Primary schools want a first programming robot that works without a computer. A pupil keys in a row of steps (forward, left, right), starts them, and watches the robot drive them on a table or floor. We need a button-controlled wheeled robot kit. Pupils should see the electronics and plug in the leads themselves. The wheels should pull off by hand, since they must also fit the school's building blocks. Blocks also plug into the robot's front. A reversed cell or a swapped lead must do no harm.

It is used indoors, in dust but not in water, and is handled roughly. It must meet EN 71-1 and the electric toy standard IEC 62115.

The maker is an educational toy firm. It has moulding and press shops, a toolroom, machining, printing and assembly lines, and the usual suppliers of castings, extrusions, turned and sheet parts, springs, rubber, textiles, electronics, motors and packaging.

| Item | Target or limit |
|---|---|
| Volume | 20,000 a year |
| Size with wheels and leads | at most 150 × 90 × 75 mm |
| Mass with cells | at most 220 g |
| Speed on fresh cells | 120 to 220 mm/s |
| Payload | 50 g of blocks at the front |
| Supply | 3 V from replaceable AA cells (LR6), 1.5 W running |
| Running time | 3 h |
| Hand leaning on the top | 100 N |
| Twist on a wheel | 0.34 N m, no damage |
| Pull on parts not meant to come off | 90 N |
| Building blocks | 7 mm square sockets at 10 mm pitch |
| Control board screws | M4 × 5, common to the range |
| Other boards of the range | M4 holes on a 50 × 60 mm pattern |

## Design

**What the robot has to push**

I expect about 195 g with cells, so 245 g with the payload, or 2.4 N. Two driven wheels near the rear and a fixed skid under the nose, 52 mm ahead of the axle, give three supports. With the centre of mass some 20 mm ahead of the axle and that of the blocks 10 mm in front of the body, the skid carries about 1.4 N. In bare ABS, at a friction of 0.3, it would drag with 0.42 N. A tip of UHMW polyethylene, at about 0.15, halves that to 0.21 N. The tip is a 6 mm stud pressed in from below. Only its dome stands out, by 1.1 mm, which leaves little to grip.

Turning is the harder case. One wheel runs and the other stands still as the pivot. The tyres are 118 mm apart and the skid is 79 mm from the pivot, so the running wheel pushes 0.21 × 79 / 118 = 0.14 N. On a 20 mm radius that is 3 mN m, plus the scrub of the standing tyre. I ask for 15 mN m. Each tyre carries 0.5 N, so it needs a friction of about 0.3. With a bare ABS skid it would need about 0.6, which a dusty floor may not give.

A steered front wheel would also take two motors, one of them reversing, and a way to know its angle. Two motors that only run forward need one transistor each.

**Cells in the middle, a motor on each side**

Two AA cells lie lengthwise in a bay 29.8 mm wide, with a size 130 motor on each side. Bay, walls and motors take 29.8 + 3.2 + 40.2 = 73.2 mm of the 86.8 mm inside a 90 mm body.

Laid across, the cells and their walls take 57.7 mm. With the motors packed tight beside them the robot grows to about 145 mm over the wheels. It gets no shorter, because motor, worm and gears need about 60 mm of length anyway. Cells end to end need about 105 mm, and a body at the 150 mm limit has 103 mm inside.

The 40 mm tyres put the axle 20 mm above the floor and leave 5.5 mm under the body. I part the two shells at axle height, so that the shafts are laid in from above and the upper shell closes their seats.

**From 6,500 rpm to walking pace**

At 3 V the motor gives 0.5 mN m at 6,500 rpm and 2.5 mN m at stall. A 40 mm tyre at 75 rpm runs at 157 mm/s, which calls for about 85:1.

A worm on a single 85-tooth wheel of module 0.5 fails on size: the wheel would be 42.5 mm across, larger than the tyre. Spur gears alone at 3.4:1 a stage need four stages and let the standing wheel roll. I take a worm at 25:1, then 10 teeth into 34.

The worm's lead is one tenth of its pitch circumference, an angle of 5.7 degrees. At a greased friction of 0.1 it passes 0.1 / tan 11.8° = 48%. That is just under half, so it also just holds a stopped wheel. The whole train should pass about 40%. At 36% the wheel still gets 0.5 × 85 × 0.36 = 15 mN m running, and about 75 at stall.

Worm and output gear are acetal. The compound gear between them is PA6, so that unlike plastics run together. It turns on a 2 mm steel pin.

**A child's hand on the wheel**

A worm does not give way when a wheel is twisted. Without a clutch, 0.34 N m would load the output teeth with 0.34 / 0.0102 = 33 N. So the output gear runs loose on its shaft, and a spring presses its eight ramped dogs into a PA6 disc on the shaft's square flange.

The spring has 0.7 mm wire, three active coils and a rate of 3.9 N/mm. Pressed from 9 to 5.7 mm it gives 13 N, and 15 N when the dogs ride up 0.6 mm. The ramps alone then hold 15 N × 1.11 × 5.8 mm, about 0.1 N m. With the other friction I estimate 0.12 N m, and 0.2 if the grease is gone. At 40% the motor's stall gives 0.085, so the margin is narrow on that side.

**A hand leaning on the board**

The 70 × 50 × 1.6 mm FR4 board rests on the deck at its four corners, over a recess 3 mm deep that clears the solder joints. Taken as a beam over 53 mm, it sees 100 × 53 / 4 / 21.3 = 62 MPa, where FR4 breaks above 300. Two beams under the deck bear on the battery bay's roof, and the collars under the wire openings bear on the lower shell.

With the hand at the board's middle, each wheel takes about 33 N. It bends the 4 mm shaft most at the 3.2 mm groove beside the outer seat: 33 × 23.2 / 3.2 = 240 MPa. Boron bolt steel, hardened to class 8.8, yields at about 640. The outer seat is pushed up with 84 N, so a rib ties each outer keeper to the rear screw's boss. With the hand at the body's edge, level with the axle, one wheel takes 100 × 104 / 118 = 88 N and the groove sees 640 MPa. The shaft must therefore be hardened to class 10.9, which yields at about 900.

The M4 × 5 screws reach only 3.4 mm past the board, which is little for a thread in ABS. They go into brass inserts. The holes for other boards are tapped in 5.5 mm of ABS, of which the same screws catch only 3.4 mm.

**Blocks and wheels that plug**

Seven sockets sit in a tongue of the lower shell's front wall. They are open at the top, and the upper shell roofs them, so the mould needs no slide.

Each wheel has four sockets. A joint piece slides on two flats of the shaft and snaps into its groove inside the body. Its two studs, 7.05 mm wide, hold the wheel. A pull takes the wheel off and leaves the joint piece.

The joint piece is acetal. Under a pull of 90 N its barbs see 90 / 1.85 = 49 MPa. That is about ABS's yield, while acetal yields at about 65 MPa. The pull acts 0.9 mm off the middle of each 7 mm finger, which would spread it. A lean of 1.5 × 0.9 / 7 = 0.19, or 11 degrees, on barbs and groove cancels that; I take 15, so that a pull draws the barbs in. Acetal slides in the wheel's ABS at a friction of about 0.2, where ABS has 0.35. So the studs are 0.05 mm wider than their sockets, where ABS ones would need 0.03.

**How the pieces are made**

At 20,000 a year, moulds pay for shells, cover, wheels, joint pieces and gears. Shells, cover and wheels are ABS, the joint pieces acetal. The shells' outer walls have 1 degree of draft. The cover's latch and the joint piece's socket lean 3 degrees where the mould halves shut on each other. The wheel needs two slides, for the beads that keep its tyre, and the worm a split cavity with a sliding pin. The tyres are compression moulded in natural rubber. Shafts are cold headed, contacts stamped from spring steel. Motors, pins, clips, screws, inserts, board parts and the skid's turned tip are bought.

**Leads and mistakes**

Three two-wire leads rise through openings at the front and plug into the board. Below each opening the wires are pressed into slots 1.15 mm wide. That squeezes their 1.4 mm insulation, to keep a pull off the solder.

The three headers are alike. A Zener diode in each motor's flyback path blocks the cells if their plug goes into a motor header. A shoulder beside each plus contact keeps a reversed cell's flat end off the leaf, and two transistors in the supply block reversed current.

**Assembly and service**

The skid's tip is pressed in and the contacts go into the bay, all from below. On each side the motor with its worm, then shaft and gears as one set, drop into the lower shell, and the drives are greased. The wires are pressed in, the upper shell comes down over the upright plugs, and four screws close it from below. Board, joint pieces, wheels, plugs, cells and cover follow. The cover opens by thumb, and a ribbon lifts the cells out.

**Check against the brief**

- Volume: met; every made piece suits 20,000 a year.
- Size: met; 133.4 mm over the wheel domes, 81.5 mm long with stretched tyres, about 64 mm to the top of the lead loops.
- Mass: about 195 g by estimate; to be weighed.
- Speed: met by calculation; 157 mm/s at rated torque, about 185 at light load. It falls as the cells run down.
- Payload: torque is ample. With the skid's polyethylene tip, turning needs a tyre friction of about 0.3. Turning in dust is still to be tested.
- Supply: 3 V is met. An estimated 0.5 A makes 1.5 W, with nothing to spare; the current is to be measured.
- Running time: 3 h takes 1.5 Ah, near what alkaline cells give at this current; to be tested.
- Push of 100 N: at the board's middle, board and shaft hold by calculation; the shells, joint pieces and wheels, and a push over one wheel, are to be tested, the last with shafts of class 10.9.
- Twist of 0.34 N m: the clutch should slip first; to be tested, also dry.
- Pull of 90 N: the joint piece holds by calculation; its barbs see 49 MPa, and acetal yields at about 65. To be tested, as is the hold of tyres, leads and the skid's tip. The tyre, 9 mm² in section, would see 90 / 18 = 5 MPa and stretch over its 1.1 mm bead, so it must be glued on. A lead's two 26 AWG wires tear at about 2 × 0.13 × 240 = 62 N, so it needs 22 AWG and slots to suit.
- Blocks: the sockets have the right size and pitch. The front ones are only as deep as the 1.6 mm wall, so their grip is to be tested, as is pulling the wheels off by hand.
- Control board screws: met.
- Other boards: the hole pattern fits; the hold of M4 × 5 screws in ABS is to be tested.
- EN 71-1 and IEC 62115: to be tested on the finished kit.
- Reversed cell, swapped lead: blocked by design; to be tested.

Steps are played by time, without feedback. Unequal motors make the robot drift, and distances change with the cells. The lead loops can snag, and the openings let in dust. All this stays open: the controller needs a trim for each motor and for the cells' voltage, the leads a shorter run or a clip, and the openings covers. How much drift the schools allow is still to be asked.

design.py (build123d, millimetres) builds the pieces and their assembly, and ends with product, the parts list, where each made piece names the folder of its shop programs. Its other words: bodies: what moves as one, the first standing still; joins: how the copies of a body hold; joints: a tree, each at 0 in the pose drawn; holds_by: the pair that keeps a setting, or hand, or load; flexible: thin and springy; couples: gears, screws, belts and cables; rolls: how it runs on the floor; springs: their two ends; cables: drawn only; order: each copy with the way it comes from, and how far; show: about six seconds of the product at work; along: threaded on before the wire is fixed; carries: the load of its use; yearly: how many are made in a year; spec: the ratings, loads, sizes and flows of such a product; turn: leaves its place by turning; drives: what moves each axis; tools: tool points with their payload. Part 1 of 2:

FILE: design.py
"""Push-button programmable robot: a school kit with two worm-driven wheels, a skid and an open control board."""
from math import acos, atan2, copysign, cos, degrees, pi, radians, sin, sqrt, tan

from build123d import *


# ---- Body. Heights in the shells count from the seam, which is level with the axle.
SEAM = 20
WIDTH, LENGTH, CORNER_R, EDGE_R, INSIDE_R = 90, 80, 1, 0.5, 0.4
DECK, BOTTOM, WALL = 13.5, -14.5, 1.6
CEILING, FLOOR = DECK - WALL, BOTTOM + WALL
DRAFT, RIB_DRAFT, SHUT_OFF = 1, 0.5, 3  # SHUT_OFF: the lean of the faces on which a mould's halves shut
RIB = 1.4
SOCKET, SOCKET_PITCH, SOCKETS = 7, 10, 7
TONGUE_WIDTH, TONGUE_TOP, SEAM_GAP = 80, 3.7, 0.1
HUB_HOLE, MOUTH = 9, 0.3  # MOUTH: the chamfer round the hub holes and the sockets

# Deck: the stepped recess under the board as (half width, up to y), wire windows and screw holes
RECESS_DEPTH, RECESS_FRONT = 3, -30.5
RECESS_STEPS = [(21.5, -23.5), (26.5, -13.5), (35.5, 19), (26.5, 28), (21.5, 38)]
RECESS_FLOOR = DECK - RECESS_DEPTH
WINDOW_XS, WINDOW_WIDTH, WINDOW_FRONT, WINDOW_REAR, WIRE_NOTCH = (-20, 0, 20), 8.4, -38.1, -31.9, 2
BOARD_Y, BOARD_SIZE, BOARD_THICK, BOARD_PATTERN, BOARD_HOLE = 3, (70, 50), 1.6, (60, 40), 4.3
BOARD_SCREWS = [(sx * BOARD_PATTERN[0] / 2, sy * BOARD_PATTERN[1] / 2) for sx in (1, -1) for sy in (1, -1)]
SPARE_HOLES = [(x, y) for x in (25, -25) for y in (-27.5, 32.5)]
RECESS_HOLE = (-16, 33.5)
THREAD, THREAD_PITCH, THREAD_MOUTH, THREAD_LENGTH, SPARE_BOSS = 4, 0.7, 4.4, 5.5, 7.2  # the spare holes: M4, tapped through
INSERTS = [(x, y + BOARD_Y) for x, y in BOARD_SCREWS]
INSERT_D, INSERT_LENGTH, INSERT_BOSS = 5, 4, 9  # stock M4 heat-set inserts and their hole, since the kit's 5 mm screws reach only 3.4 mm into the deck
# x, y, top and bottom of each tapped hole
DECK_HOLES = [(x, y, DECK, DECK - THREAD_LENGTH) for x, y in SPARE_HOLES]
DECK_HOLES += [(*RECESS_HOLE, RECESS_FLOOR, RECESS_FLOOR - THREAD_LENGTH + 1)]
# A comb of the lower shell stands behind each window. Each wire is pressed from above into a slot of its own, which squeezes it by 18%,
# and the collar under the window shuts the slots
GRIP_Y, GRIP_Z, GRIP_TOP, GRIP_WIDTH, GRIP_THICK, GRIP_SLOT, GRIP_PITCH, GRIP_WEB = -31, 5.6, 7.4, 7, 1.8, 1.15, 2.4, 6
SOCKET_RIB = 1.3

# Shell screws, locating ribs, the two posts behind the sockets, and the skid
SHELL_SCREWS = [(x, y) for x in (37.5, -37.5) for y in (32.5, -32.5)]
BOSS_MEET, WELL_D, WELL_BOSS, SCREW_CLEAR, SCREW_PILOT, SCREW_BOSS = 2, 5.2, 8, 2.5, 1.8, 5
LOCATOR_YS, LOCATOR_XS, LOCATOR_DEPTH, LOCATOR_TOP = (-17, 11), (-24, 24), 2, 1.6
POST_X, POST_Y, POST_D, POST_TOP = 20, -34.2, 6, -3.5
SKID_Y, SKID_R = -31, 4.5
SKID_TIP_D, SKID_BORE = 6, 5.95  # the skid's tip is pressed into a drafted bore

# ---- Battery bay for two IEC LR6 (AA) cells
CELL_D, CELL_LENGTH, CELL_PIP, CELL_X, CELL_Z = 14.3, 50.3, 1.2, 7.35, -3.5
BAY_HALF, BAY_FRONT, BAY_REAR, BAY_ROOF = 14.9, -24.5, 30, 3.9
BAY_Y = (BAY_FRONT + BAY_REAR) / 2
LEDGE, COVER_PLAY = 1, 0.2
TAB_X, TAB_WIDTH, TAB_THICK, TAB_REACH, TAB_WINDOW = 13.9, 3, 1.5, 3, 2.2
LATCH_WIDTH, LATCH_THICK, LATCH_HEIGHT, LATCH_LOOP, LATCH_ROOT, LATCH_EDGE, LATCH_BARB = 16, 1.3, 10, 1.8, 32.7, 36.9, 0.8
LATCH_OPENING, CATCH_PLAY, THUMB_TAB, GUARD_HEIGHT = LATCH_WIDTH + 0.6, 0.3, 1.2, 2.2
KEY_OFFSET, KEY_REACH, KEY_FOOT = 3, 1.1, -10.5  # a shoulder beside each plus leaf passes a cell's pip, and holds its flat end 0.2 mm off the free leaf
SIGN_CELL, SIGN, SIGN_AT, SIGN_LINE, SIGN_DEPTH = (10, 38), 5, 13, 1, 0.3  # polarity signs in the roof, as IEC 62115 asks
RIBBON_WIDTH, RIBBON_THICK, RIBBON_TAIL = 10, 0.2, 24

# Contacts: each leaf is pressed 0.3 mm by the shortest LR6 cell (49.2) and 1.0 mm by the longest (50.5)
STRIP, STRIP_R, CONTACT_WIDTH, CONTACT_HEIGHT, CONTACT_PLAY, CONTACT_BARB = 0.25, 1, 9.4, 16.5, 0.2, 0.35
LEAF_WIDTH, LEAF_GAP, LEAF_ROOT, LEAF_ANGLE, TIP_ANGLE, TIP_LENGTH = 4.5, 0.5, 1.4, 12, 72, 1
LEAF_RELIEF, LEAF_PRELOAD = 0.3, 6  # the leaf is bent so many degrees further than it sits
TAG_WIDTH, TAG_HEIGHT, TAG_HOLE = 3, 4.4, 1.5
TAG_EYE = CONTACT_HEIGHT + TAG_HEIGHT - TAG_WIDTH / 2
SLOT, RAIL, RAIL_LAP = 0.6, 1, 1
WALL_LEAN = tan(radians(RIB_DRAFT))  # the contacts lie on the bay's drafted end walls
LEAF_RISE = (BAY_REAR - BAY_FRONT - CELL_LENGTH) / 2 - STRIP - (CELL_Z + 1 - FLOOR) * WALL_LEAN  # how far the leaf stands off its plate when a cell is in
LEAF_LENGTH = (LEAF_RISE - (2 * STRIP_R + STRIP) * (1 - cos(radians(LEAF_ANGLE)))) / sin(radians(LEAF_ANGLE))
LEAF_FLAT = LEAF_LENGTH + TIP_LENGTH + radians(LEAF_ANGLE + TIP_ANGLE) * (STRIP_R + STRIP / 2)

# ---- Drive, alike on both sides: worm 1:25, then spur 10:34, 85:1 in all
# The spur teeth are long: their contact ratio is 1.4, and 1.2 when all the bearings' play has opened the centres by 0.28 mm.
WORM_MODULE, SPUR_MODULE, PRESSURE_ANGLE, BACKLASH, DEDENDUM = 0.5, 0.6, 20, 0.06, 1.55
WORM_TEETH, PINION_TEETH, OUTPUT_TEETH, PINION_SHIFT, PINION_ADDENDUM, OUTPUT_ADDENDUM = 25, 10, 34, 0.35, 0.95, 1.3
WORM_PITCH_D, WORM_LENGTH, WORM_BORE, WORM_START = 5, 10, 1.98, 2.2
LEAD = pi * WORM_MODULE
MOTOR_X, MOTOR_Z = 30, -5
MOTOR_D, MOTOR_FLATS, MOTOR_LENGTH, MOTOR_CAP = 20.1, 15.1, 25, 5  # size 130 motor (FA-130)
MOTOR_NOSE, MOTOR_TAIL, MOTOR_SHAFT = (6.15, 1.6), (10, 2), (2, 9.5)  # diameter, length
MOTOR_TAG_X, MOTOR_TAG_Y, MOTOR_TAG_LENGTH = 5, 5, 4.5
KNURL_TIP, KNURL_ROOT, KNURL_RIDGES, KNURL_SPAN = 2.08, 1.9, 10, (3, 8.5)  # on the motor's shaft
AXLE_Y = 21
WORM_CENTRES = (WORM_PITCH_D + WORM_MODULE * WORM_TEETH) / 2
SPUR_CENTRES = SPUR_MODULE * (PINION_TEETH + OUTPUT_TEETH) / 2
IDLER_Z = MOTOR_Z + WORM_CENTRES
IDLER_Y = AXLE_Y - sqrt(SPUR_CENTRES**2 - IDLER_Z**2)
MOTOR_Y = IDLER_Y - WORM_START - WORM_LENGTH / 2  # the motor's front face
CRADLE_YS, SEAT_PLAY, CRUSH = (-3.5, -10), 0.1, 0.3  # the keepers end so far above the can, and hold it by points that crush
BEAM_YS, BEAM_THICK = (-21, CRADLE_YS[1]), 1.1  # under the deck
FRAME_XS, FRAME_THICK, FRAME_STEP, FRAME_REAR = (19.2, 34.7), 1.7, 12.5, 26  # the two walls that carry pin and shaft
GEAR_X, GEAR_LENGTH, GEAR_NOSE = 20.2, 13.5, 0.3
OUTPUT_WIDTH, OUTPUT_RIM, OUTPUT_HUB, OUTPUT_LENGTH = 4, 14.4, 7, 7.2
WORM_WHEEL_WIDTH, WORM_WHEEL_RIM, PINION_WIDTH, IDLER_HUB, IDLER_SHOULDER, IDLER_LAND = 3.5, 8.4, 6, 4, 7.8, 11
# The idler's boss bears on the outer wall round a pocket, in which the vestige of its gate runs free
IDLER_BOSS, THRUST_X, GATE_RELIEF, GATE_DEPTH = 6, FRAME_XS[1] - FRAME_THICK / 2, 4.6, 0.65
PIN_D, PIN_LENGTH, PIN_X, RUN_PLAY = 2, 20, 16.6, 0.2
SHAFT_D, SHAFT_X, SHAFT_LENGTH, THRUST_D = 4, 17.2, 38.1, 5.2
FLATS, FLATS_PLAY, GROOVE_D, GROOVE_X, GROOVE_WIDTH = 3, 0.04, 3.2, 35.8, 1.9  # the joint piece is driven by two flats, and snaps into the groove

# Slip clutch. The output gear is loose on its shaft; a spring presses its ramped dogs into the notches of a disc on the shaft's square flange.
# With 13 N, and 15.5 N on the ramps' crests, it slips at 0.12 N m (0.2 if dry); the motor stalls at 0.075
DOGS, DOG_HEIGHT, DOG_ANGLE, DOG_RAMP, DOG_PLAY, DOG_RADII = 8, 0.6, 28, 6.5, 0.5, (4.9, 7.5)  # angle, ramp and play in degrees of turn
DISC_D, DISC_THICK, CLUTCH_PLAY, FLANGE, FLANGE_BLANK, FLANGE_THICK = 13.4, 2.2, 0.1, 5.5, 7.5, 1.2
CLIP_D, CLIP_GROOVE, CLIP_THICK, CLIP_MOUTH = 7, 3.2, 0.6, 2.8  # DIN 6799 3.2
SPRING_WIRE, SPRING_D, SPRING_COILS, SPRING_FREE = 0.7, 6.6, 3, 9
SPRING_X, CLIP_X = GEAR_X + OUTPUT_LENGTH, GEAR_X + GEAR_LENGTH - CLIP_THICK

# ---- Joint piece, wheel and tyre
WHEEL_X, WHEEL_R, WHEEL_WIDTH, WHEEL_EDGE_R, WHEEL_WALL = 55.5, 17, 9.5, 3, 1.4
TYRE_R, TYRE_AT, TYRE_WIDTH, TYRE_GRIP = 20, 3.5, 3, 0.6
BEAD_HEIGHT, BEAD_WIDTH, BEAD_OFFSET = 1.1, 1.1, 2.1
DOME_D, DOME_HEIGHT, DOME_EDGE, DIMPLE_D, DIMPLE_DEPTH, PIP_D = 17, 1.7, 0.5, 3, 0.5, 1.2
WHEEL_RIB, WHEEL_TURN = 1.3, 8
PLATE, PLATE_THICK, PLATE_R, RIM_WIDTH, RIM_HEIGHT = 20, 1.4, 2, 1.2, 0.8
HUB_D, HUB_X = 8, 44.5
STUD, STUD_LENGTH, STUD_GRIP, STUD_WALL, WHEEL_CORE = SOCKET + 0.05, 5, 2.8, 1.2, 2.8
HUB_TURN, FINGER_THICK, BARB, BARB_LAND = 45, 1.3, 0.4, 0.8
BARB_LEAN = 15  # of the barbs' faces and the groove's outer flank, so that a pull draws the barbs in
BARB_PLAY = 0.15  # the barbs drop into the groove so far before the hub stops on the flats' shoulders
FINGER_X, CATCH_X = GROOVE_X + 0.1, GROOVE_X + GROOVE_WIDTH - BARB_PLAY  # the fingers' tips and their barbs' faces, inside the body
BARB_HALF = (FLATS + FLATS_PLAY) / 2 - (HUB_X - CATCH_X) * tan(radians(SHUT_OFF))  # the socket narrows between the fingers to the barbs' width

# ---- Parts on the board, from the board's middle: x, y and, for headers, the turn
BUTTONS = {"left": (14.5, 13), "right": (-17.5, 13), "forward": (-1.5, 11.3), "enter": (-1.5, 20.6)}
BUTTON, BUTTON_BODY, BUTTON_TOP, BUTTON_STEM, BUTTON_TRAVEL, BUTTON_PINS = 6, 3.6, 5.4, 3.5, 0.25, (6.5, 4.5)
SWITCH_AT, SWITCH_SIZE, SWITCH_KNOB, SWITCH_TRAVEL, SWITCH_POST = (27.6, 12), (8.6, 3.8, 3.8), 2, 2, 0.6
LED_AT, RESONATOR_AT = (-31.8, 12.2), (-28.3, 2.7)
LED_D, LED_FLANGE, LED_HEIGHT, LED_TAIL = 3, 3.8, 5.2, 4
HEADERS = {"BT": (12.5, -19.1, 0), "MT1": (25.2, -9.4, 90), "MT2": (25.2, 1.4, 90)}
XH_PITCH, XH_WIDTH, XH_FRONT, XH_BACK, XH_HEIGHT, XH_WALL, XH_FLOOR, XH_MATED, XH_GRIP = 2.5, 7.4, 2.35, 3.4, 7, 0.8, 2, 9.8, 0.02  # JST XH
CAPACITORS, CAN_D, CAN_HEIGHT, CAN_PITCH, CAN_CRIMP = {"C1": (-16.4, -19.8), "C2": (-0.2, -19.8)}, 8, 12.5, 3.5, 1.8
AXIALS = {"R1": (-31.8, -8, 90), "R2": (-18.7, -13, 0), "R3": (-1.5, -5.6, 0), "R4": (-1.5, -13, 0), "R5": (13.8, -10.8, 0), "R6": (13, 2.3, 0),
          "D1": (-18.7, -5.8, 0), "L1": (-1.5, 1.2, 0)}
INCH_PITCH, LEAD_TAIL, WIRE_D = 2.54, 3, 1.4
BOARD_TOP = SEAM + DECK + BOARD_THICK


# ---------------------------------------------------------------- features that several pieces share
def rib(x0, x1, y0, y1, root, tip, draft=RIB_DRAFT, mode=Mode.ADD):
    """A drafted block or pocket, full size at the height root."""
    with BuildSketch(Plane.XY.offset(root)) as outline:
        with Locations(((x0 + x1) / 2, (y0 + y1) / 2)):
            Rectangle(abs(x1 - x0), abs(y1 - y0))
    extrude(outline.sketch, amount=tip - root, taper=draft, mode=mode)


def boss(places, d, root, tip, draft=RIB_DRAFT, mode=Mode.ADD):
    """Drafted bosses or cored holes, of diameter d at the height root."""
    radii = [d / 2, d / 2 - abs(tip - root) * tan(radians(draft))][:: 1 if tip > root else -1]
    with Locations(*[(x, y, (root + tip) / 2) for x, y in places]):
        if draft:
            Cone(*radii, abs(tip - root), mode=mode)
        else:
            Cylinder(d / 2, abs(tip - root), mode=mode)


def lead_in(places, d, at, way, size=0.3):
    """A 45 degree mouth on holes of diameter d that run from the height at, upward (way = 1) or downward (-1)."""
    with Locations(*[(x, y, at + way * size) for x, y in places]):
        Cone(*[d / 2 + size, d / 2 - size][::way], 2 * size, mode=Mode.SUBTRACT)


def sharp_edges(part, inside):
    """The sharp inside edges of a solid, or its outside ones."""
    sides, found = {}, ShapeList()
    for face in part.faces():
        for edge in face.edges():
            sides.setdefault(edge, []).append(face.normal_at(edge @ 0.5))
    for edge, (first, *others) in sides.items():
        if others and first.get_angle(others[0]) > 30 and part.is_inside(edge @ 0.5 + (first - others[0]) * 0.02) == inside:
            found.append(edge)
    return found


def shell_outline(inset=0):
    with BuildSketch() as outline:
        RectangleRounded(WIDTH - 2 * inset, LENGTH - 2 * inset, CORNER_R)
    return outline.sketch


def recess_outline(grow, height):
    """The deck's recess, grown by a wall if need be."""
    side, y0, last = [], RECESS_FRONT - grow, len(RECESS_STEPS) - 1
    for k, (half, y) in enumerate(RECESS_STEPS):
        y1 = y + (grow / 2 if k == last else grow if RECESS_STEPS[k + 1][0] < half else -grow)
        side, y0 = side + [(half + grow, y0), (half + grow, y1)], y1
    with BuildSketch(Plane.XY.offset(height)) as outline:
        Polygon(*side, *[(-x, y) for x, y in reversed(side)], align=None)
    return outline.sketch


def seat(plane, d, reach, depth, top):
    """A round-bottomed slot, open toward the plane's +y up to top, with a lead-in; cut reach to both sides of the plane."""
    with BuildSketch(plane) as outline:
        Circle(d / 2)
        Polygon((-d / 2, 0), (d / 2, 0), (d / 2, top - depth), (d / 2 + depth, top), (-d / 2 - depth, top), (-d / 2, top - depth), align=None)
    extrude(outline.sketch, amount=reach, both=True, mode=Mode.SUBTRACT)


def motor_outline(plane, play=0):
    with BuildSketch(plane) as outline:
        Circle(MOTOR_D / 2 + play)
        Rectangle(MOTOR_D + 1, MOTOR_FLATS, mode=Mode.INTERSECT)
    return outline.sketch


def polar(radius, angle):
    return radius * cos(radians(angle)), radius * sin(radians(angle))


def gear_outline(module, teeth, height, shift=0, addendum=1, backlash=BACKLASH):
    """Involute teeth with fully rounded roots, the first one on +x."""
    pitch, alpha = module * teeth / 2, radians(PRESSURE_ANGLE)
    base, tip, root = pitch * cos(alpha), pitch + module * (addendum + shift), pitch - module * (DEDENDUM - shift)
    involute = lambda a: tan(a) - a
    half = lambda r: (module * (pi / 2 + 2 * shift * tan(alpha)) - backlash) / (2 * pitch) + involute(alpha) - involute(acos(min(base / r, 1)))
    gap = pi / teeth - half(base)
    foot, middle = root / (cos(gap) - sin(gap)), base + 0.4 * (tip - base)
    with BuildSketch(Plane.XY.offset(height)) as outline:
        with BuildLine():
            for k in range(teeth):
                at = lambda r, a: polar(r, degrees(a) + 360 * k / teeth)
                Line(*[at(r, -half(r)) for r in (foot, base)])
                ThreePointArc(*[at(r, -half(r)) for r in (base, middle, tip)])
                ThreePointArc(at(tip, -half(tip)), at(tip, 0), at(tip, half(tip)))
                ThreePointArc(*[at(r, half(r)) for r in (tip, middle, base)])
                Line(*[at(r, half(r)) for r in (base, foot)])
                ThreePointArc(at(foot, half(foot)), at(root, pi / teeth), at(foot, 2 * pi / teeth - half(foot)))
        make_face()
    return outline.sketch


def clutch_dog(height, radii, angle):
    """A dog, or its notch, that reaches down from that height; its ramps are radial at every level, so that they bear on their whole face."""
    with BuildPart(mode=Mode.PRIVATE) as dog:
        for z, half in ((height, angle / 2), (height - DOG_HEIGHT, angle / 2 - DOG_RAMP)):
            with BuildSketch(Plane.XY.offset(z)):
                Polygon(polar(radii[0], -half), polar(radii[1], -half), polar(radii[1], half), polar(radii[0], half), align=None)
        loft()
    return dog.part


def hub_holes(mode):
    """The halves of the two holes in which the joint pieces turn."""
    for side in (1, -1):
        with Locations(Plane(origin=(side * WIDTH / 2, AXLE_Y, 0), z_dir=(side, 0, 0))):
            Cylinder(HUB_HOLE / 2, 4 * WALL, mode=mode)
            Cone(HUB_HOLE / 2 - MOUTH, HUB_HOLE / 2 + 3 * MOUTH, 4 * MOUTH, mode=mode)


def block_sockets(mode):
    for k in range(SOCKETS):
        x = (k - (SOCKETS - 1) / 2) * SOCKET_PITCH
        rib(x - SOCKET / 2, x + SOCKET / 2, -LENGTH / 2 - 1, -LENGTH / 2 + WALL + 0.5, TONGUE_TOP, TONGUE_TOP - SOCKET, 0, mode)
        with BuildSketch(Plane.XZ.offset(LENGTH / 2 + MOUTH)) as mouth:
            with Locations((x, TONGUE_TOP - SOCKET / 2)):
                Rectangle(SOCKET + 4 * MOUTH, SOCKET + 4 * MOUTH)
        extrude(mouth.sketch, amount=-3 * MOUTH, taper=45, mode=mode)


def tongue_notch(mode):
    """The upper shell's notch, which takes the lower shell's tongue and roofs the sockets."""
    half = TONGUE_WIDTH / 2 + SEAM_GAP
    rib(-half, half, -LENGTH / 2 - 1, -LENGTH / 2 + WALL + 0.5, 0, TONGUE_TOP + SEAM_GAP, DRAFT, mode)


def across_idler(x):
    return Plane.YZ.shift_origin((0, IDLER_Y, IDLER_Z)).offset(x)


def plate_outline(height, inset=0):
    """The joint piece's plate: a square with two opposite corners cut away."""
    half = PLATE / 2 - inset
    cut = inset * (sqrt(2) - 1)
    with BuildSketch(Plane.XY.offset(height)) as outline:
        Polygon((half, half), (cut, half), (-half, -cut), (-half, -half), (-cut, -half), (half, cut), align=None)
        fillet(outline.vertices(), PLATE_R - inset)
    return outline.sketch


def bay_pocket(mode):
    """The room for cells, contacts and cover, as the mould's lower half forms it."""
    with BuildPart(mode=Mode.PRIVATE) as pocket:
        rib(-BAY_HALF, BAY_HALF, BAY_FRONT + SLOT + RAIL, BAY_REAR - SLOT - RAIL, FLOOR, BAY_ROOF)
        fillet(pocket.edges().group_by(Axis.Z)[-1].filter_by(Axis.Y), WALL / 2)
        bridge = CELL_X + CONTACT_WIDTH / 2
        contacts = [(-bridge, bridge, BAY_REAR, -1)] + [(x - CONTACT_WIDTH / 2, x + CONTACT_WIDTH / 2, BAY_FRONT, 1) for x in (CELL_X, -CELL_X)]
        for x0, x1, wall, way in contacts:
            rib(x0 + RAIL_LAP, x1 - RAIL_LAP, wall, wall + way * (SLOT + RAIL + 1), FLOOR, BAY_ROOF)
        for wall, way in ((BAY_FRONT, 1), (BAY_REAR, -1)):  # each cell's plus end: a shoulder with a slope that leads it in, and the signs
            x, rail = way * CELL_X, wall + way * (SLOT + RAIL + 0.2)
            face = BAY_Y - way * (CELL_LENGTH / 2 - KEY_REACH - (BAY_ROOF - CELL_Z) * WALL_LEAN)
            rib(x + way * KEY_OFFSET, x + way * (KEY_OFFSET + RIB), wall + way * SLOT / 2, face, BAY_ROOF, KEY_FOOT, mode=Mode.SUBTRACT)
            with BuildSketch(Plane.YZ.offset(x)):
                Polygon(*[(rail, KEY_FOOT), (face, KEY_FOOT), (face, CELL_Z - KEY_OFFSET)][::way], align=None)
            extrude(amount=KEY_OFFSET + RIB, both=True)
            with BuildSketch(Plane.XY.offset(BAY_ROOF)):
                with Locations(Location((x, BAY_Y), 90 + 90 * way)):
                    Rectangle(*SIGN_CELL)
                    Rectangle(*[size - 2 * SIGN_LINE for size in SIGN_CELL], mode=Mode.SUBTRACT)
                    with Locations((0, SIGN_CELL[1] / 2)):
                        Rectangle(SIGN - SIGN_LINE, 2 * SIGN_LINE, align=(Align.CENTER, Align.MIN))
                    with Locations((0, SIGN_AT), (0, -SIGN_AT), Location((0, SIGN_AT), 90)):
                        Rectangle(SIGN, SIGN_LINE)
            extrude(amount=SIGN_DEPTH)
        for x0, x1, wall, way in contacts:
            rib(x0 - CONTACT_PLAY, x1 + CONTACT_PLAY, wall, wall + way * SLOT, FLOOR, BAY_ROOF)  # the barbs bite into its ends
        for x in (CELL_X, -CELL_X):
            rib(x - TAG_WIDTH / 2 - 0.3, x + TAG_WIDTH / 2 + 0.3, BAY_FRONT + (BAY_ROOF - FLOOR) * WALL_LEAN, BAY_FRONT + 1.8, BAY_ROOF, BAY_ROOF + WALL, 0)
        rib(-BAY_HALF - LEDGE, BAY_HALF + LEDGE, BAY_FRONT - LEDGE, BAY_REAR + LEDGE, BOTTOM, FLOOR + COVER_PLAY, 0)
        rib(-LATCH_OPENING / 2, LATCH_OPENING / 2, BAY_REAR, LATCH_EDGE, BOTTOM, FLOOR + COVER_PLAY, 0)
        for x in (TAB_X, -TAB_X):
            rib(x - TAB_WIDTH / 2 - COVER_PLAY, x + TAB_WIDTH / 2 + COVER_PLAY, BAY_FRONT - WALL - 0.2, BAY_FRONT + 2, BOTTOM, FLOOR + TAB_WINDOW, 0)
    add(pocket.part, mode=mode)


def skid(radius, top):
    """The skid's dome, from the height top down."""
    centre = SKID_R - SEAM
    with BuildPart(mode=Mode.PRIVATE) as dome:
        with BuildSketch(Plane.XZ.offset(-SKID_Y)):
            with BuildLine():
                arc = CenterArc((0, centre), radius, -90, 85)
                flank = PolarLine(arc @ 1, (top - (arc @ 1).Y) / sin(radians(85)), 85)
                Polyline(flank @ 1, (0, top), arc @ 0)
            make_face()
        revolve(axis=Axis((0, SKID_Y, 0), (0, 0, 1)))
    return dome.part


def lead_combs():
    """The three combs that grip the leads, each with a web behind it."""
    with BuildPart(mode=Mode.PRIVATE) as ground:
        rib(-WIDTH / 2, WIDTH / 2, -LENGTH / 2, 0, FLOOR - WALL / 2, DECK, 0)
    with BuildPart(mode=Mode.PRIVATE) as combs:
        for x in WINDOW_XS:
            rib(x - GRIP_WIDTH / 2, x + GRIP_WIDTH / 2, GRIP_Y - GRIP_THICK / 2, GRIP_Y + GRIP_THICK / 2, -SEAM, GRIP_TOP)
            rib(x - RIB / 2, x + RIB / 2, GRIP_Y, GRIP_Y + GRIP_WEB, -SEAM, GRIP_Z - 2 * WIRE_D)
            for side in (1, -1):
                seat(Plane.XZ.offset(-GRIP_Y).shift_origin((x + side * GRIP_PITCH / 2, GRIP_Y, GRIP_Z)), GRIP_SLOT, GRIP_THICK, 0.3, GRIP_TOP - GRIP_Z)
        add(ground.part, mode=Mode.INTERSECT)
    return combs.part


def underside_cores(mode):
    """Screw wells, the hollows of the posts and the bore for the skid's tip."""
    boss(SHELL_SCREWS, WELL_D, BOTTOM, BOSS_MEET - WALL, mode=mode)
    boss(SHELL_SCREWS, SCREW_CLEAR, BOSS_MEET - WALL, BOSS_MEET, 0, mode)
    boss([(POST_X, POST_Y), (-POST_X, POST_Y)], POST_D - 2.4, BOTTOM, POST_TOP - RIB, mode=mode)
    boss([(0, SKID_Y)], SKID_BORE, -SEAM - 1, BOTTOM, mode=mode)


def deck_openings(mode, hole, hole_draft):
    """Recess, wire windows, gear slots and screw holes, which the mould's upper half forms."""
    with BuildPart(mode=Mode.PRIVATE) as recess:
        extrude(recess_outline(0, DECK), amount=-RECESS_DEPTH, taper=DRAFT)
        boss(INSERTS, INSERT_BOSS, RECESS_FLOOR, DECK, DRAFT, Mode.SUBTRACT)
    add(recess.part, mode=mode)
    for x in WINDOW_XS:
        rib(x - WINDOW_WIDTH / 2, x + WINDOW_WIDTH / 2, WINDOW_FRONT, WINDOW_REAR, DECK, CEILING, DRAFT, mode)
        rib(x - WIRE_NOTCH / 2, x + WIRE_NOTCH / 2, WINDOW_REAR - 1, RECESS_FRONT + 1, DECK, CEILING, DRAFT, mode)
    for side in (1, -1):  # slots under the board that clear the tips of the two large gears
        for x, width, y, reach in ((GEAR_X + GEAR_NOSE, OUTPUT_WIDTH + DOG_HEIGHT, AXLE_Y, 6.8), (MOTOR_X - WORM_WHEEL_WIDTH / 2, WORM_WHEEL_WIDTH, IDLER_Y, 5.2)):
            rib(side * (x - 0.4), side * (x + width + 0.4), y - reach, y + reach, DECK, RECESS_FLOOR - WALL, RIB_DRAFT, mode)
    boss(INSERTS, INSERT_D, DECK, RECESS_FLOOR - WALL, mode=mode)
    boss(INSERTS, INSERT_D + 2 * MOUTH, DECK, DECK - 2 * MOUTH, 45, mode)
    for x, y, top, bottom in DECK_HOLES:
        boss([(x, y)], hole, top, bottom, hole_draft, mode)
        boss([(x, y)], THREAD_MOUTH, top, top - 0.8, 45, mode)


def latch_outline(inset):
    """The latch's hairpin seen from the side (y, z): its outside, or with inset its inside."""
    radius, front, rear = LATCH_LOOP - inset, LATCH_ROOT + inset, LATCH_EDGE - COVER_PLAY - inset
    centre = (LATCH_ROOT + LATCH_LOOP + 0.1, LATCH_HEIGHT - LATCH_LOOP)
    with BuildSketch(Plane.YZ) as outline:
        with BuildLine():
            Polyline((centre[0] - radius, centre[1]), (front, 0), (rear, 0), (centre[0] + radius, centre[1]))
            ThreePointArc((centre[0] + radius, centre[1]), (centre[0], centre[1] + radius), (centre[0] - radius, centre[1]))
        make_face()
    return outline.sketch


def latch_sides(mode):
    """The latch seen from the rear: it narrows toward its loop."""
    top = LATCH_WIDTH / 2 - LATCH_HEIGHT * tan(radians(SHUT_OFF))
    with BuildSketch(Plane.XZ) as outline:
        Polygon((-LATCH_WIDTH / 2, 0), (LATCH_WIDTH / 2, 0), (top, LATCH_HEIGHT), (-top, LATCH_HEIGHT), align=None)
    extrude(outline.sketch, amount=-LENGTH, mode=mode)


def contact_outline(cells, tag):
    """A contact's plate (x across, y up from its lower edge), with two barbs a side and perhaps a solder tag."""
    half = max(cells) + CONTACT_WIDTH / 2
    side = [(half, 0)]
    for y, barb in ((4, CONTACT_BARB), (8, CONTACT_PLAY)):  # the leading barb only centres it, so that the second bites fresh plastic
        side += [(half, y), (half + barb, y), (half + barb, y + 0.6), (half, y + 1.8)]
    side += [(half, CONTACT_HEIGHT - 0.6), (half - 0.6, CONTACT_HEIGHT)]
    if tag:
        side += [(TAG_WIDTH / 2, CONTACT_HEIGHT), (TAG_WIDTH / 2, CONTACT_HEIGHT + TAG_HEIGHT - 0.6), (TAG_WIDTH / 2 - 0.6, CONTACT_HEIGHT + TAG_HEIGHT)]
    return side + [(-x, y) for x, y in reversed(side)]


def contact(cells, tag):
    with BuildPart() as part:
        with BuildSketch():
            Polygon(*contact_outline(cells, tag), align=None)
            with Locations(*[(x, LEAF_ROOT - LEAF_RELIEF) for x in cells]):
                Rectangle(LEAF_WIDTH + 2 * LEAF_GAP, LEAF_RELIEF + LEAF_FLAT + LEAF_GAP, align=(Align.CENTER, Align.MIN), mode=Mode.SUBTRACT)
                Rectangle(LEAF_WIDTH, LEAF_RELIEF, align=(Align.CENTER, Align.MIN))
            with Locations((0, TAG_EYE if tag else CONTACT_HEIGHT / 2)):  # the wire's eye, and the die's pilot
                Circle(TAG_HOLE / 2, mode=Mode.SUBTRACT)
        extrude(amount=STRIP)
        for x in cells:  # a lanced leaf: its slope leads the cell in, and its turned-back tip stops on the wall before it can take a set
            with BuildSketch(Plane.YZ.offset(x)):
                with BuildLine():
                    faces = []
                    for height, first, second in ((0, STRIP_R + STRIP, STRIP_R), (STRIP, STRIP_R, STRIP_R + STRIP)):
                        root = JernArc((LEAF_ROOT, height), (1, 0), first, LEAF_ANGLE)
                        leaf = PolarLine(root @ 1, LEAF_LENGTH, LEAF_ANGLE)
                        crest = JernArc(leaf @ 1, leaf % 1, second, -TIP_ANGLE)
                        faces.append(PolarLine(crest @ 1, TIP_LENGTH, LEAF_ANGLE - TIP_ANGLE))
                    Line(faces[0] @ 1, faces[1] @ 1)
                    Line((LEAF_ROOT, 0), (LEAF_ROOT, STRIP))
                make_face()
            extrude(amount=LEAF_WIDTH / 2, both=True)
    return part.part


# ---------------------------------------------------------------- body
def make_upper_shell(hole=THREAD, hole_draft=0):
    """As moulded, before they are tapped, the spare holes are smaller and drafted."""
    with BuildPart() as shell:
        extrude(shell_outline(), amount=DECK, taper=DRAFT)
        fillet(shell.edges().group_by(Axis.Z)[-1], EDGE_R)
        extrude(shell_outline(WALL), amount=CEILING, taper=DRAFT, mode=Mode.SUBTRACT)
        fillet(shell.edges().filter_by_position(Axis.Z, CEILING - 0.1, CEILING + 0.1), INSIDE_R)
        extrude(recess_outline(WALL, CEILING), amount=-RECESS_DEPTH, taper=DRAFT)
        # bosses for the inserts, the spare holes and the shell screws
        boss(INSERTS, INSERT_BOSS, CEILING, RECESS_FLOOR - WALL, DRAFT)
        for x, y, top, bottom in DECK_HOLES:
            boss([(x, y)], SPARE_BOSS, top - WALL, bottom, DRAFT)
        boss(SHELL_SCREWS, SCREW_BOSS, CEILING, BOSS_MEET)
        boss(SHELL_SCREWS, SCREW_PILOT, BOSS_MEET, CEILING - 1, mode=Mode.SUBTRACT)
        lead_in(SHELL_SCREWS, SCREW_PILOT, BOSS_MEET, 1)
        for y in BEAM_YS:  # two beams carry a hand's push on the board to the side walls and the battery bay's roof
            rib(WALL / 2 - WIDTH / 2, WIDTH / 2 - WALL / 2, y - BEAM_THICK / 2, y + BEAM_THICK / 2, CEILING, BAY_ROOF + WALL)
        for x in WINDOW_XS:  # a collar under each window, with a lead-in for the plug; it rests on the lead's comb
            half, inner = (SOCKET_PITCH + SOCKET_RIB) / 2, WINDOW_WIDTH / 2
            rib(x - half, x + half, WINDOW_FRONT - 0.5, GRIP_Y + 1, CEILING, GRIP_TOP)
            rib(x - inner, x + inner, WINDOW_FRONT, WINDOW_REAR, CEILING, GRIP_TOP, -RIB_DRAFT, Mode.SUBTRACT)
            rib(x - inner - 0.6, x + inner + 0.6, WINDOW_FRONT, WINDOW_REAR + 0.6, GRIP_TOP, GRIP_TOP + 2, 20, Mode.SUBTRACT)
        for side in (1, -1):  # keepers for motor, pin and shaft
            for y in CRADLE_YS:
                can = MOTOR_Z + MOTOR_FLATS / 2
                rib(side * (MOTOR_X - 6), side * (MOTOR_X + 6), y - RIB / 2, y + RIB / 2, RECESS_FLOOR - WALL, can + CRUSH)
                boss([(side * MOTOR_X + x, y) for x in (4, -4)], RIB - 0.2, can + CRUSH, can - 0.04, 50)  # drawn as crushed
            for x in FRAME_XS:
                x0, x1 = side * (x - FRAME_THICK / 2), side * (x + FRAME_THICK / 2)
                rib(x0, x1, IDLER_Y - 3, FRAME_REAR, CEILING, IDLER_Z + PIN_D / 2 + 0.05)
                rib(x0, x1, FRAME_STEP + 0.3, FRAME_REAR, CEILING, 0)
            with Locations(across_idler(side * THRUST_X)):
                Cylinder(GATE_RELIEF / 2, 2 * GATE_DEPTH, mode=Mode.SUBTRACT)
            with BuildSketch(Plane.XY.offset(CEILING)) as tie:  # ties the outer keeper to the rear screw's boss
                with BuildLine():
                    Line((side * FRAME_XS[1], FRAME_REAR - 1), (side * SHELL_SCREWS[0][0], SHELL_SCREWS[0][1] - SCREW_PILOT))
                trace(line_width=RIB)
            extrude(tie.sketch, amount=BOSS_MEET + 0.5 - CEILING, dir=(0, 0, 1), taper=RIB_DRAFT)
            stop = PIN_X + PIN_LENGTH + 0.2
            rib(side * stop, side * (stop + RIB), IDLER_Y - 3, IDLER_Y + 3, CEILING, IDLER_Z - PIN_D)
        deck_openings(Mode.SUBTRACT, hole, hole_draft)
        with Locations((0, AXLE_Y, 0)):
            Cylinder((SHAFT_D + RUN_PLAY) / 2, WIDTH, rotation=(0, 90, 0), mode=Mode.SUBTRACT)
        hub_holes(Mode.SUBTRACT)
        tongue_notch(Mode.SUBTRACT)
        inner = WALL - LENGTH / 2
        for k in range(1, SOCKETS):  # ribs that back the posts between the sockets
            x = (k - SOCKETS / 2) * SOCKET_PITCH
            rib(x - SOCKET_RIB / 2, x + SOCKET_RIB / 2, inner - 0.5, inner + LOCATOR_DEPTH, CEILING, TONGUE_TOP + SEAM_GAP)
            rib(x - 0.55, x + 0.55, inner, inner + LOCATOR_DEPTH - 0.1, TONGUE_TOP + SEAM_GAP, TONGUE_TOP - 1.2, 5)
    return shell.part


def make_lower_shell():
    side_wall, rear_wall, rim = WIDTH / 2 - WALL, LENGTH / 2 - WALL, LEDGE + WALL
    end_seats = {MOTOR_Y + RIB / 2 + 0.05: MOTOR_NOSE[0], MOTOR_Y - MOTOR_LENGTH - RIB / 2 - 0.05: MOTOR_TAIL[0]}  # each end's rib and its seat
    with BuildPart() as shell:
        extrude(shell_outline(), amount=BOTTOM, taper=DRAFT)
        fillet(shell.edges().group_by(Axis.Z)[0], EDGE_R)
        extrude(shell_outline(WALL), amount=FLOOR, taper=DRAFT, mode=Mode.SUBTRACT)
        # battery bay, with a rim round the cover's ledge
        rib(-BAY_HALF - WALL, BAY_HALF + WALL, BAY_FRONT - WALL - 0.1, BAY_REAR + WALL + 0.1, FLOOR, BAY_ROOF + WALL)
        rib(-BAY_HALF - rim, BAY_HALF + rim, BAY_FRONT - rim, BAY_REAR + rim, FLOOR, FLOOR + WALL, 0)
        for side in (1, -1):  # motor cradle, gear frame, and ribs that guide the upper shell on
            near, far = side * (BAY_HALF + 1), side * (side_wall + 0.5)
            for y in CRADLE_YS:
                rib(near, far, y - RIB / 2, y + RIB / 2, FLOOR, MOTOR_Z - 1)
            for y in end_seats:
                rib(near, far, y - RIB / 2, y + RIB / 2, FLOOR, MOTOR_Z + 1.5)
            for x in FRAME_XS:
                x0, x1 = side * (x - FRAME_THICK / 2), side * (x + FRAME_THICK / 2)
                rib(x0, x1, MOTOR_Y + RIB / 2, FRAME_REAR, FLOOR, 0)
                rib(x0, x1, IDLER_Y - 3.5, FRAME_STEP, FLOOR, IDLER_Z + PIN_D / 2)
            for y in LOCATOR_YS:
                rib(side * (side_wall - LOCATOR_DEPTH), far, y - RIB / 2, y + RIB / 2, FLOOR, 0)
        for x in LOCATOR_XS:
            rib(x - RIB / 2, x + RIB / 2, rear_wall - LOCATOR_DEPTH, rear_wall + 0.5, FLOOR, 0)
        boss(SHELL_SCREWS, WELL_BOSS, FLOOR, BOSS_MEET)
        boss([(POST_X, POST_Y), (-POST_X, POST_Y)], POST_D, FLOOR, POST_TOP)
        # the roots of walls, ribs and bosses are rounded, but for the steps on which the upper shell's keepers sit
        fillet([edge for edge in sharp_edges(shell.solid(), inside=True) if edge.center().Z < -INSIDE_R], INSIDE_R)
        # the tongue with its row of sockets
        rib(-TONGUE_WIDTH / 2, TONGUE_WIDTH / 2, -LENGTH / 2, -LENGTH / 2 + WALL, 0, TONGUE_TOP, DRAFT)
        block_sockets(Mode.SUBTRACT)
        for x in (TAB_X, -TAB_X):  # gaps in the rim for the cover's tabs and latch
            half = TAB_WIDTH / 2 + COVER_PLAY
            rib(x - half, x + half, BAY_FRONT - rim - INSIDE_R, BAY_FRONT - WALL - 0.2, FLOOR, FLOOR + TAB_WINDOW, 0, Mode.SUBTRACT)
        rib(-LATCH_OPENING / 2, LATCH_OPENING / 2, BAY_REAR + WALL + 0.1, LATCH_EDGE, FLOOR, FLOOR + WALL + INSIDE_R, 0, Mode.SUBTRACT)
        for side in (1, -1):  # two guards keep the floor off the latch's thumb tab
            x = LATCH_OPENING / 2 + 1
            rib(side * x, side * (x + WALL), LATCH_ROOT, rear_wall, BOTTOM, BOTTOM - GUARD_HEIGHT, 5)
        for side in (1, -1):  # seats for motor, pin and shaft, and the guide ribs' tips
            across = lambda y: Plane(origin=(side * MOTOR_X, y, MOTOR_Z), x_dir=(1, 0, 0), z_dir=(0, -1, 0))
            for y in CRADLE_YS:
                extrude(motor_outline(across(y), SEAT_PLAY), amount=RIB, both=True, mode=Mode.SUBTRACT)
            for y, d in end_seats.items():
                seat(across(y), d + SEAT_PLAY, RIB, 0.6, 1.5)
            for x in FRAME_XS:
                seat(across_idler(side * x), PIN_D + 0.06, FRAME_THICK, 0.3, PIN_D / 2)
            seat(across_idler(side * THRUST_X), GATE_RELIEF, GATE_DEPTH, 0.1, PIN_D / 2)
            with Locations((side * sum(FRAME_XS) / 2, AXLE_Y, 0)):
                Cylinder((SHAFT_D + RUN_PLAY) / 2, FRAME_XS[1] - FRAME_XS[0] + FRAME_THICK + 1, rotation=(0, 90, 0), mode=Mode.SUBTRACT)
            for y in LOCATOR_YS:
                rib(side * (side_wall - LOCATOR_DEPTH + 0.15), side * (side_wall - 0.05), y - RIB / 2 + 0.15, y + RIB / 2 - 0.15, 0, LOCATOR_TOP, 5)
        for x in LOCATOR_XS:
            rib(x - RIB / 2 + 0.15, x + RIB / 2 - 0.15, rear_wall - LOCATOR_DEPTH + 0.15, rear_wall - 0.05, 0, LOCATOR_TOP, 5)
        hub_holes(Mode.SUBTRACT)
        add(skid(SKID_R, BOTTOM))  # under the nose; it is bored from below for its tip
        add(lead_combs())
        underside_cores(Mode.SUBTRACT)
        bay_pocket(Mode.SUBTRACT)
    return shell.part


def make_battery_cover():
    """Its inner face is z = 0."""
    half, front, rear = BAY_HALF + LEDGE - COVER_PLAY, BAY_FRONT - LEDGE + COVER_PLAY, BAY_REAR + LEDGE - COVER_PLAY
    catch = LATCH_EDGE - COVER_PLAY
    with BuildPart() as latch:  # a hairpin that lets go at 0.8 mm and 4 N; its legs meet at 1.4, before they are overstrained
        extrude(latch_outline(0), amount=LATCH_WIDTH / 2, both=True)
        extrude(latch_outline(LATCH_THICK), amount=LATCH_WIDTH / 2, both=True, mode=Mode.SUBTRACT)
        with BuildSketch(Plane.YZ):  # the barb stands clear of its ledge, so that it drops in before the cover meets its stop
            with Locations((0, CATCH_PLAY)):
                Polygon((catch - 0.6, 0), (LATCH_EDGE + LATCH_BARB, 0), (LATCH_EDGE + LATCH_BARB, 0.5), (catch - 0.6, 5), align=None)
        extrude(amount=LATCH_WIDTH / 2, both=True)
        latch_sides(Mode.INTERSECT)
    with BuildPart() as cover:
        rib(-half, half, front, rear, 0, -WALL, DRAFT)
        for y in (BAY_Y - 15, BAY_Y + 15):  # ribs that keep the cells up
            rib(-BAY_HALF + 2, BAY_HALF - 2, y - 0.5, y + 0.5, 0, CELL_Z - CELL_D / 2 - FLOOR - COVER_PLAY, DRAFT)
        for x in (TAB_X, -TAB_X):
            rib(x - TAB_WIDTH / 2, x + TAB_WIDTH / 2, front - TAB_REACH, front + 2, 0, TAB_THICK, 5)
        # the latch with its root and thumb tab
        add(latch.part)
        rib(-LATCH_WIDTH / 2, LATCH_WIDTH / 2, rear - 1, LATCH_ROOT + LATCH_THICK, 0, -WALL, 0)
        rib(-LATCH_WIDTH / 2, LATCH_WIDTH / 2, catch - LATCH_THICK, catch, 0, -WALL - THUMB_TAB, 0)
    return cover.part


def make_ribbon():
    """Glued to one wall of the bay, it lies behind both cells; a pull on its tail lifts them out."""
    wall = lambda z: BAY_HALF - (z - FLOOR) * WALL_LEAN - RIBBON_THICK / 2
    foot, roof, under = FLOOR + 0.5, BAY_ROOF - RIBBON_THICK / 2, CELL_Z - CELL_D / 2 - RIBBON_THICK
    with BuildPart() as ribbon:
        with BuildSketch(Plane.XZ.offset(-BAY_Y)):
            with BuildLine():
                FilletPolyline((-wall(foot), foot), (-wall(roof), roof), (wall(roof), roof), (wall(under), under), (wall(under) - RIBBON_TAIL, under), radius=CELL_D / 2 - 1)
            trace(line_width=RIBBON_THICK)
        extrude(amount=RIBBON_WIDTH / 2, both=True)
    return ribbon.part


def make_end_contact():
    return contact([0], tag=True)


def make_bridge_contact():
    return contact([CELL_X, -CELL_X], tag=False)


# ---------------------------------------------------------------- drive
def make_worm():
    tip, root, flank = WORM_PITCH_D / 2 + WORM_MODULE, WORM_PITCH_D / 2 - 1.25 * WORM_MODULE, tan(radians(PRESSURE_ANGLE))
    gap = lambda r: LEAD / 4 + (r - WORM_PITCH_D / 2) * flank
    with BuildPart() as turn:
        with BuildSketch(Plane.XZ):
            Polygon((root, -gap(root)), (tip + 0.2, -gap(tip + 0.2)), (tip + 0.2, gap(tip + 0.2)), (root, gap(root)), align=None)
        sweep(path=Helix(LEAD, LEAD, WORM_PITCH_D / 2, mode=Mode.PRIVATE), is_frenet=True)
    with BuildPart() as worm:
        Cylinder(tip, WORM_LENGTH, rotation=(0, 0, 45))
        for k in range(-4, 4):
            with Locations((0, 0, k * LEAD)):
                add(turn.part, mode=Mode.SUBTRACT)
        Hole(WORM_BORE / 2)
        lead_in([(0, 0)], WORM_BORE, -WORM_LENGTH / 2, 1)
    return worm.part

def make_compound_gear():
    """Pinion and worm wheel in one."""
    start, nose = MOTOR_X - GEAR_X - WORM_WHEEL_WIDTH / 2, GEAR_NOSE
    with BuildPart() as gear:
        # the wheel's teeth are straight instead of helical, to leave the mould, and thinner to clear the worm's slant
        extrude(gear_outline(WORM_MODULE, WORM_TEETH, start, backlash=2 * BACKLASH), amount=WORM_WHEEL_WIDTH)
        extrude(gear_outline(SPUR_MODULE, PINION_TEETH, nose, PINION_SHIFT, PINION_ADDENDUM), amount=PINION_WIDTH)
        boss([(0, 0)], IDLER_SHOULDER, start, nose + PINION_WIDTH, DRAFT)
        boss([(0, 0)], IDLER_HUB, nose, 0, DRAFT)
        boss([(0, 0)], WORM_WHEEL_RIM, start + WORM_WHEEL_WIDTH, start + 1, 5, Mode.SUBTRACT)
        boss([(0, 0)], IDLER_BOSS, start + 1, GEAR_LENGTH, DRAFT)
        Hole((PIN_D + RUN_PLAY) / 2)  # straight under both meshes, so that the gear doesn't rock on its pin; its mouth is flared
        boss([(0, 0)], PIN_D + RUN_PLAY, IDLER_LAND, GEAR_LENGTH, -3, Mode.SUBTRACT)
    return gear.part


def make_output_gear():
    web = GEAR_NOSE + DISC_THICK
    with BuildPart() as gear:
        extrude(gear_outline(SPUR_MODULE, OUTPUT_TEETH, GEAR_NOSE, -PINION_SHIFT, OUTPUT_ADDENDUM), amount=OUTPUT_WIDTH)
        boss([(0, 0)], OUTPUT_RIM, GEAR_NOSE, web, 3, Mode.SUBTRACT)
        boss([(0, 0)], OUTPUT_HUB, GEAR_NOSE + OUTPUT_WIDTH, OUTPUT_LENGTH, DRAFT)
        dog = clutch_dog(web, DOG_RADII, DOG_ANGLE)
        with PolarLocations(0, DOGS):
            add(dog)
        Hole((SHAFT_D + CLUTCH_PLAY) / 2)
        lead_in([(0, 0)], SHAFT_D + CLUTCH_PLAY, web, 1)
    return gear.part


def make_clutch_disc():
    with BuildPart() as disc:
        boss([(0, 0)], DISC_D, DISC_THICK, 0, DRAFT)
        half = (FLANGE + CLUTCH_PLAY / 2) / 2
        rib(-half, half, -half, half, 0, FLANGE_THICK, 0, Mode.SUBTRACT)
        rib(-half - MOUTH, half + MOUTH, -half - MOUTH, half + MOUTH, 0, 2 * MOUTH, 45, Mode.SUBTRACT)
        notch = clutch_dog(DISC_THICK, (DOG_RADII[0] - 0.3, DOG_RADII[1]), DOG_ANGLE + DOG_PLAY)
        with PolarLocations(0, DOGS):
            add(notch, mode=Mode.SUBTRACT)
        Hole((SHAFT_D + RUN_PLAY) / 2)
    return disc.part


def make_clutch_spring():
    with BuildPart() as spring:
        boss([(0, 0)], SPRING_D, 0, CLIP_X - SPRING_X, 0)
        Hole(SPRING_D / 2 - SPRING_WIRE)
    return spring.part


# Along the output shaft, from its inner end: the flange's two faces, and each groove's diameter and ends
FLANGE_SPAN = (GEAR_X + GEAR_NOSE - SHAFT_X, GEAR_X + GEAR_NOSE + FLANGE_THICK - SHAFT_X)
SHAFT_GROOVES = [(CLIP_GROOVE, CLIP_X - 0.05 - SHAFT_X, CLIP_X + CLIP_THICK - SHAFT_X), (GROOVE_D, GROOVE_X - SHAFT_X, GROOVE_X + GROOVE_WIDTH - SHAFT_X)]


def shaft_profile():
    """(radius, z) of the output shaft as headed, before the flats, the square and the grooves."""
    r, thrust, flange, (back, face), end = SHAFT_D / 2, GEAR_X - SHAFT_X, FLANGE_BLANK / 2, FLANGE_SPAN, SHAFT_LENGTH
    return [(0, 0), (r - 0.3, 0), (r, 0.3), (r, thrust), (THRUST_D / 2, thrust), (THRUST_D / 2, back), (flange, back), (flange, face), (r, face),
            (r, end - 1.2), (FLATS / 2 - 0.3, end), (0, end)]


def make_output_shaft():
    with BuildPart() as shaft:
        with BuildSketch(Plane.XZ):
            Polygon(*shaft_profile(), align=None)
            for d, start, end in SHAFT_GROOVES:
                with Locations((d / 2, start)):
                    Rectangle(SHAFT_D, end - start, align=(Align.MIN, Align.MIN), mode=Mode.SUBTRACT)
            # the last groove, the joint piece's, is undercut at its outer end
            Polygon((GROOVE_D / 2, end - 0.5), (SHAFT_D / 2, end - 0.5), (SHAFT_D / 2, end), (GROOVE_D / 2, end + BARB * tan(radians(BARB_LEAN))),
                    align=None, mode=Mode.SUBTRACT)
        revolve(axis=Axis.Z)
        with BuildSketch(Plane.XY.offset(FLANGE_SPAN[0])):  # the square that drives the clutch disc
            Circle(FLANGE_BLANK)
            Rectangle(FLANGE, FLANGE, mode=Mode.SUBTRACT)
        extrude(amount=FLANGE_THICK, mode=Mode.SUBTRACT)
        for side in (1, -1):  # the hub stops on the flats' shoulders
            rib(side * FLATS / 2, side * SHAFT_D, -SHAFT_D, SHAFT_D, HUB_X - SHAFT_X, SHAFT_LENGTH, 0, Mode.SUBTRACT)
    return shaft.part


def hub_socket():
    """For the shaft's flats, which carry the torque and have no draft; the shaft's point leads in. It runs on between the fingers, down to their barbs."""
    hub_end, catch, flat, across = HUB_X - WHEEL_X, CATCH_X - WHEEL_X, (FLATS + FLATS_PLAY) / 2, (SHAFT_D + FLATS_PLAY) / 2
    with BuildPart(mode=Mode.PRIVATE) as socket:
        for z, half in ((catch, BARB_HALF), (hub_end, flat), (0, flat)):
            with BuildSketch(Plane.XY.offset(z)):
                Rectangle(2 * half, 2 * (across + (z - catch) * tan(radians(RIB_DRAFT))), rotation=HUB_TURN)
        loft(ruled=True)
    return socket.part


def make_joint_piece():
    """The face that meets the wheel is z = 0."""
    hub_end, catch, tip, stud_at = HUB_X - WHEEL_X, CATCH_X - WHEEL_X, FINGER_X - WHEEL_X, SOCKET_PITCH / 2
    across = (SHAFT_D + FLATS_PLAY) / 2
    with BuildPart() as barb:  # hollowed to the shaft's radius, it bears on the groove's flank across its whole width
        rib(-BARB_HALF, BARB_HALF, 0, across + 0.2, catch, tip, 0)
        boss([(0, -BARB)], SHAFT_D, catch, tip, 0, Mode.SUBTRACT)
        boss([(0, -BARB)], SHAFT_D, catch - BARB_LAND, tip, -20, Mode.SUBTRACT)
        boss([(0, 0)], GROOVE_D - 0.1, catch, tip - 1, BARB_LEAN - 90, Mode.INTERSECT)  # its face leans like the groove's flank
    with BuildPart() as hub:
        boss([(0, 0)], HUB_D, -PLATE_THICK, tip)
        # inside the body the hub ends in two fingers; with the shells apart, they can be spread
        rib(-HUB_D, HUB_D, -across, across, tip, hub_end, mode=Mode.SUBTRACT)
        for side in (1, -1):
            rib(-HUB_D, HUB_D, side * (across + FINGER_THICK - 0.05), side * HUB_D, tip, hub_end, mode=Mode.SUBTRACT)
        with PolarLocations(0, 2):
            add(barb.part)
    with BuildPart() as joint:
        extrude(plate_outline(0), amount=-PLATE_THICK - RIM_HEIGHT, taper=DRAFT)
        fillet(joint.edges().group_by(Axis.Z)[0], EDGE_R)
        extrude(plate_outline(-PLATE_THICK - RIM_HEIGHT, RIM_WIDTH), amount=RIM_HEIGHT, mode=Mode.SUBTRACT)
        add(hub.part, rotation=(0, 0, HUB_TURN))
        fillet(joint.edges().filter_by_position(Axis.Z, -PLATE_THICK - 0.01, -PLATE_THICK + 0.01), PLATE_THICK / 2)  # the roots of hub and rim
        with BuildSketch():
            with Locations((stud_at, stud_at), (-stud_at, -stud_at)):
                RectangleRounded(STUD, STUD, 0.8)
        extrude(amount=STUD_GRIP)
        extrude(joint.faces().group_by(Axis.Z)[-1], amount=STUD_LENGTH - STUD_GRIP, taper=6)  # lead-in
        half = SOCKET / 2 - STUD_WALL
        with BuildPart(mode=Mode.SUBTRACT) as hollows:
            for at in (stud_at, -stud_at):
                rib(at - half, at + half, at - half, at + half, STUD_LENGTH, 0, DRAFT)
            fillet(hollows.edges() - hollows.edges().group_by(Axis.Z)[-1], STUD_WALL / 2)
        add(hub_socket(), mode=Mode.SUBTRACT)
    return joint.part


def wheel_room(wall):
    """The hollow of the wheel, before its ribs."""
    top, radius, rise = WHEEL_WIDTH - wall, WHEEL_R - wall, DOME_HEIGHT - DIMPLE_DEPTH
    with BuildPart(mode=Mode.PRIVATE) as room:
        with BuildSketch(Plane.XZ) as section:
            with BuildLine():
                Polyline((0, top + rise), (0, 0), (radius, 0), (radius - top * tan(radians(DRAFT)), top), (DOME_D / 2 - DOME_EDGE, top))
                TangentArc((0, top + rise), (DOME_D / 2 - DOME_EDGE, top), tangent=(1, 0))
            make_face()
            fillet(section.vertices().sort_by(Axis.X)[-2], WHEEL_EDGE_R - wall)
            fillet(section.vertices().sort_by_distance((DOME_D / 2, top, 0))[0], WHEEL_EDGE_R)
        revolve(axis=Axis.Z)
    return room.part


def make_wheel():
    """The open, ribbed face is z = 0."""
    crown, frame = WHEEL_WIDTH + DOME_HEIGHT, SOCKET_PITCH + SOCKET + 2 * WHEEL_RIB
    with BuildPart() as hollow:
        with BuildSketch():  # eight pockets between the square frame and its spokes
            Circle(WHEEL_R)
            Rectangle(frame, frame, mode=Mode.SUBTRACT)
            for angle in range(0, 180, 45):
                Rectangle(3 * WHEEL_R, WHEEL_RIB, rotation=angle, mode=Mode.SUBTRACT)
        extrude(amount=crown, taper=RIB_DRAFT)
        with BuildSketch() as sockets:
            with GridLocations(SOCKET_PITCH, SOCKET_PITCH, 2, 2):
                RectangleRounded(SOCKET, SOCKET, WHEEL_WALL / 2)
        extrude(amount=STUD_GRIP)
        extrude(sockets.sketch.moved(Pos(0, 0, STUD_GRIP)), amount=crown, taper=DRAFT)
        add(wheel_room(WHEEL_WALL), mode=Mode.INTERSECT)
        fillet([edge for room in hollow.solids() for edge in sharp_edges(room, inside=False) if edge.center().Z > 1], INSIDE_R)  # the ribs' roots
        boss([(0, 0)], WHEEL_CORE, 0, 3 * WHEEL_CORE)  # cores out the crossing of the ribs
    with BuildPart() as wheel:
        with BuildSketch(Plane.XZ) as section:
            with BuildLine():
                shoulder, dimple = (DOME_D / 2 - DOME_EDGE, WHEEL_WIDTH + DOME_EDGE), crown - DIMPLE_DEPTH
                Polyline((DIMPLE_D / 2, crown), (DIMPLE_D / 2 - 0.3, dimple), (PIP_D / 2, dimple), (PIP_D / 2 - 0.05, crown), (0, crown),  # the gate's dimple and pip
                         (0, 0), (WHEEL_R, 0), (WHEEL_R, WHEEL_WIDTH), (DOME_D / 2, WHEEL_WIDTH), shoulder)
                TangentArc((DIMPLE_D / 2, crown), shoulder, tangent=(1, 0))
            make_face()
            corners = section.vertices().group_by(Axis.X)[-1].sort_by(Axis.Y)
            fillet(corners[-1], WHEEL_EDGE_R)
            fillet(section.vertices().group_by(Axis.X)[-1].sort_by(Axis.Y)[0], 0.4)
            with Locations((WHEEL_R, TYRE_AT - BEAD_OFFSET), (WHEEL_R, TYRE_AT + BEAD_OFFSET)):  # two beads keep the tyre
                RectangleRounded(2 * BEAD_HEIGHT, BEAD_WIDTH, 0.4)
        revolve(axis=Axis.Z)
        add(hollow.part, mode=Mode.SUBTRACT)
    return wheel.part


def make_tyre():
    """As moulded: its bore is 3.5% smaller than the rim that it is stretched on."""
    bore = WHEEL_R - TYRE_GRIP
    with BuildPart() as tyre:
        with BuildSketch(Plane.XZ):
            with Locations(((TYRE_R + bore) / 2, 0)):
                SlotOverall(TYRE_R - bore, TYRE_WIDTH)
        revolve(axis=Axis.Z)
    return tyre.part


# ---------------------------------------------------------------- board
def lead_holes():
    """(x, y, diameter) of the holes for the parts that are soldered by hand."""
    holes = [(x + sx * BUTTON_PINS[0] / 2, y + sy * BUTTON_PINS[1] / 2, 1.1) for x, y in BUTTONS.values() for sx in (1, -1) for sy in (1, -1)]
    holes += [(SWITCH_AT[0] + k * INCH_PITCH, SWITCH_AT[1], 0.8) for k in (-1, 0, 1)]
    holes += [(LED_AT[0] + k * INCH_PITCH / 2, LED_AT[1], 0.9) for k in (-1, 1)]
    holes += [(RESONATOR_AT[0], RESONATOR_AT[1] + k * XH_PITCH, 1) for k in (-1, 0, 1)]
    holes += [(x, y + k * CAN_PITCH / 2, 0.8) for x, y in CAPACITORS.values() for k in (-1, 1)]
    return holes + [(x + k * XH_PITCH / 2 * cos(radians(a)), y + k * XH_PITCH / 2 * sin(radians(a)), 1) for x, y, a in HEADERS.values() for k in (-1, 1)]
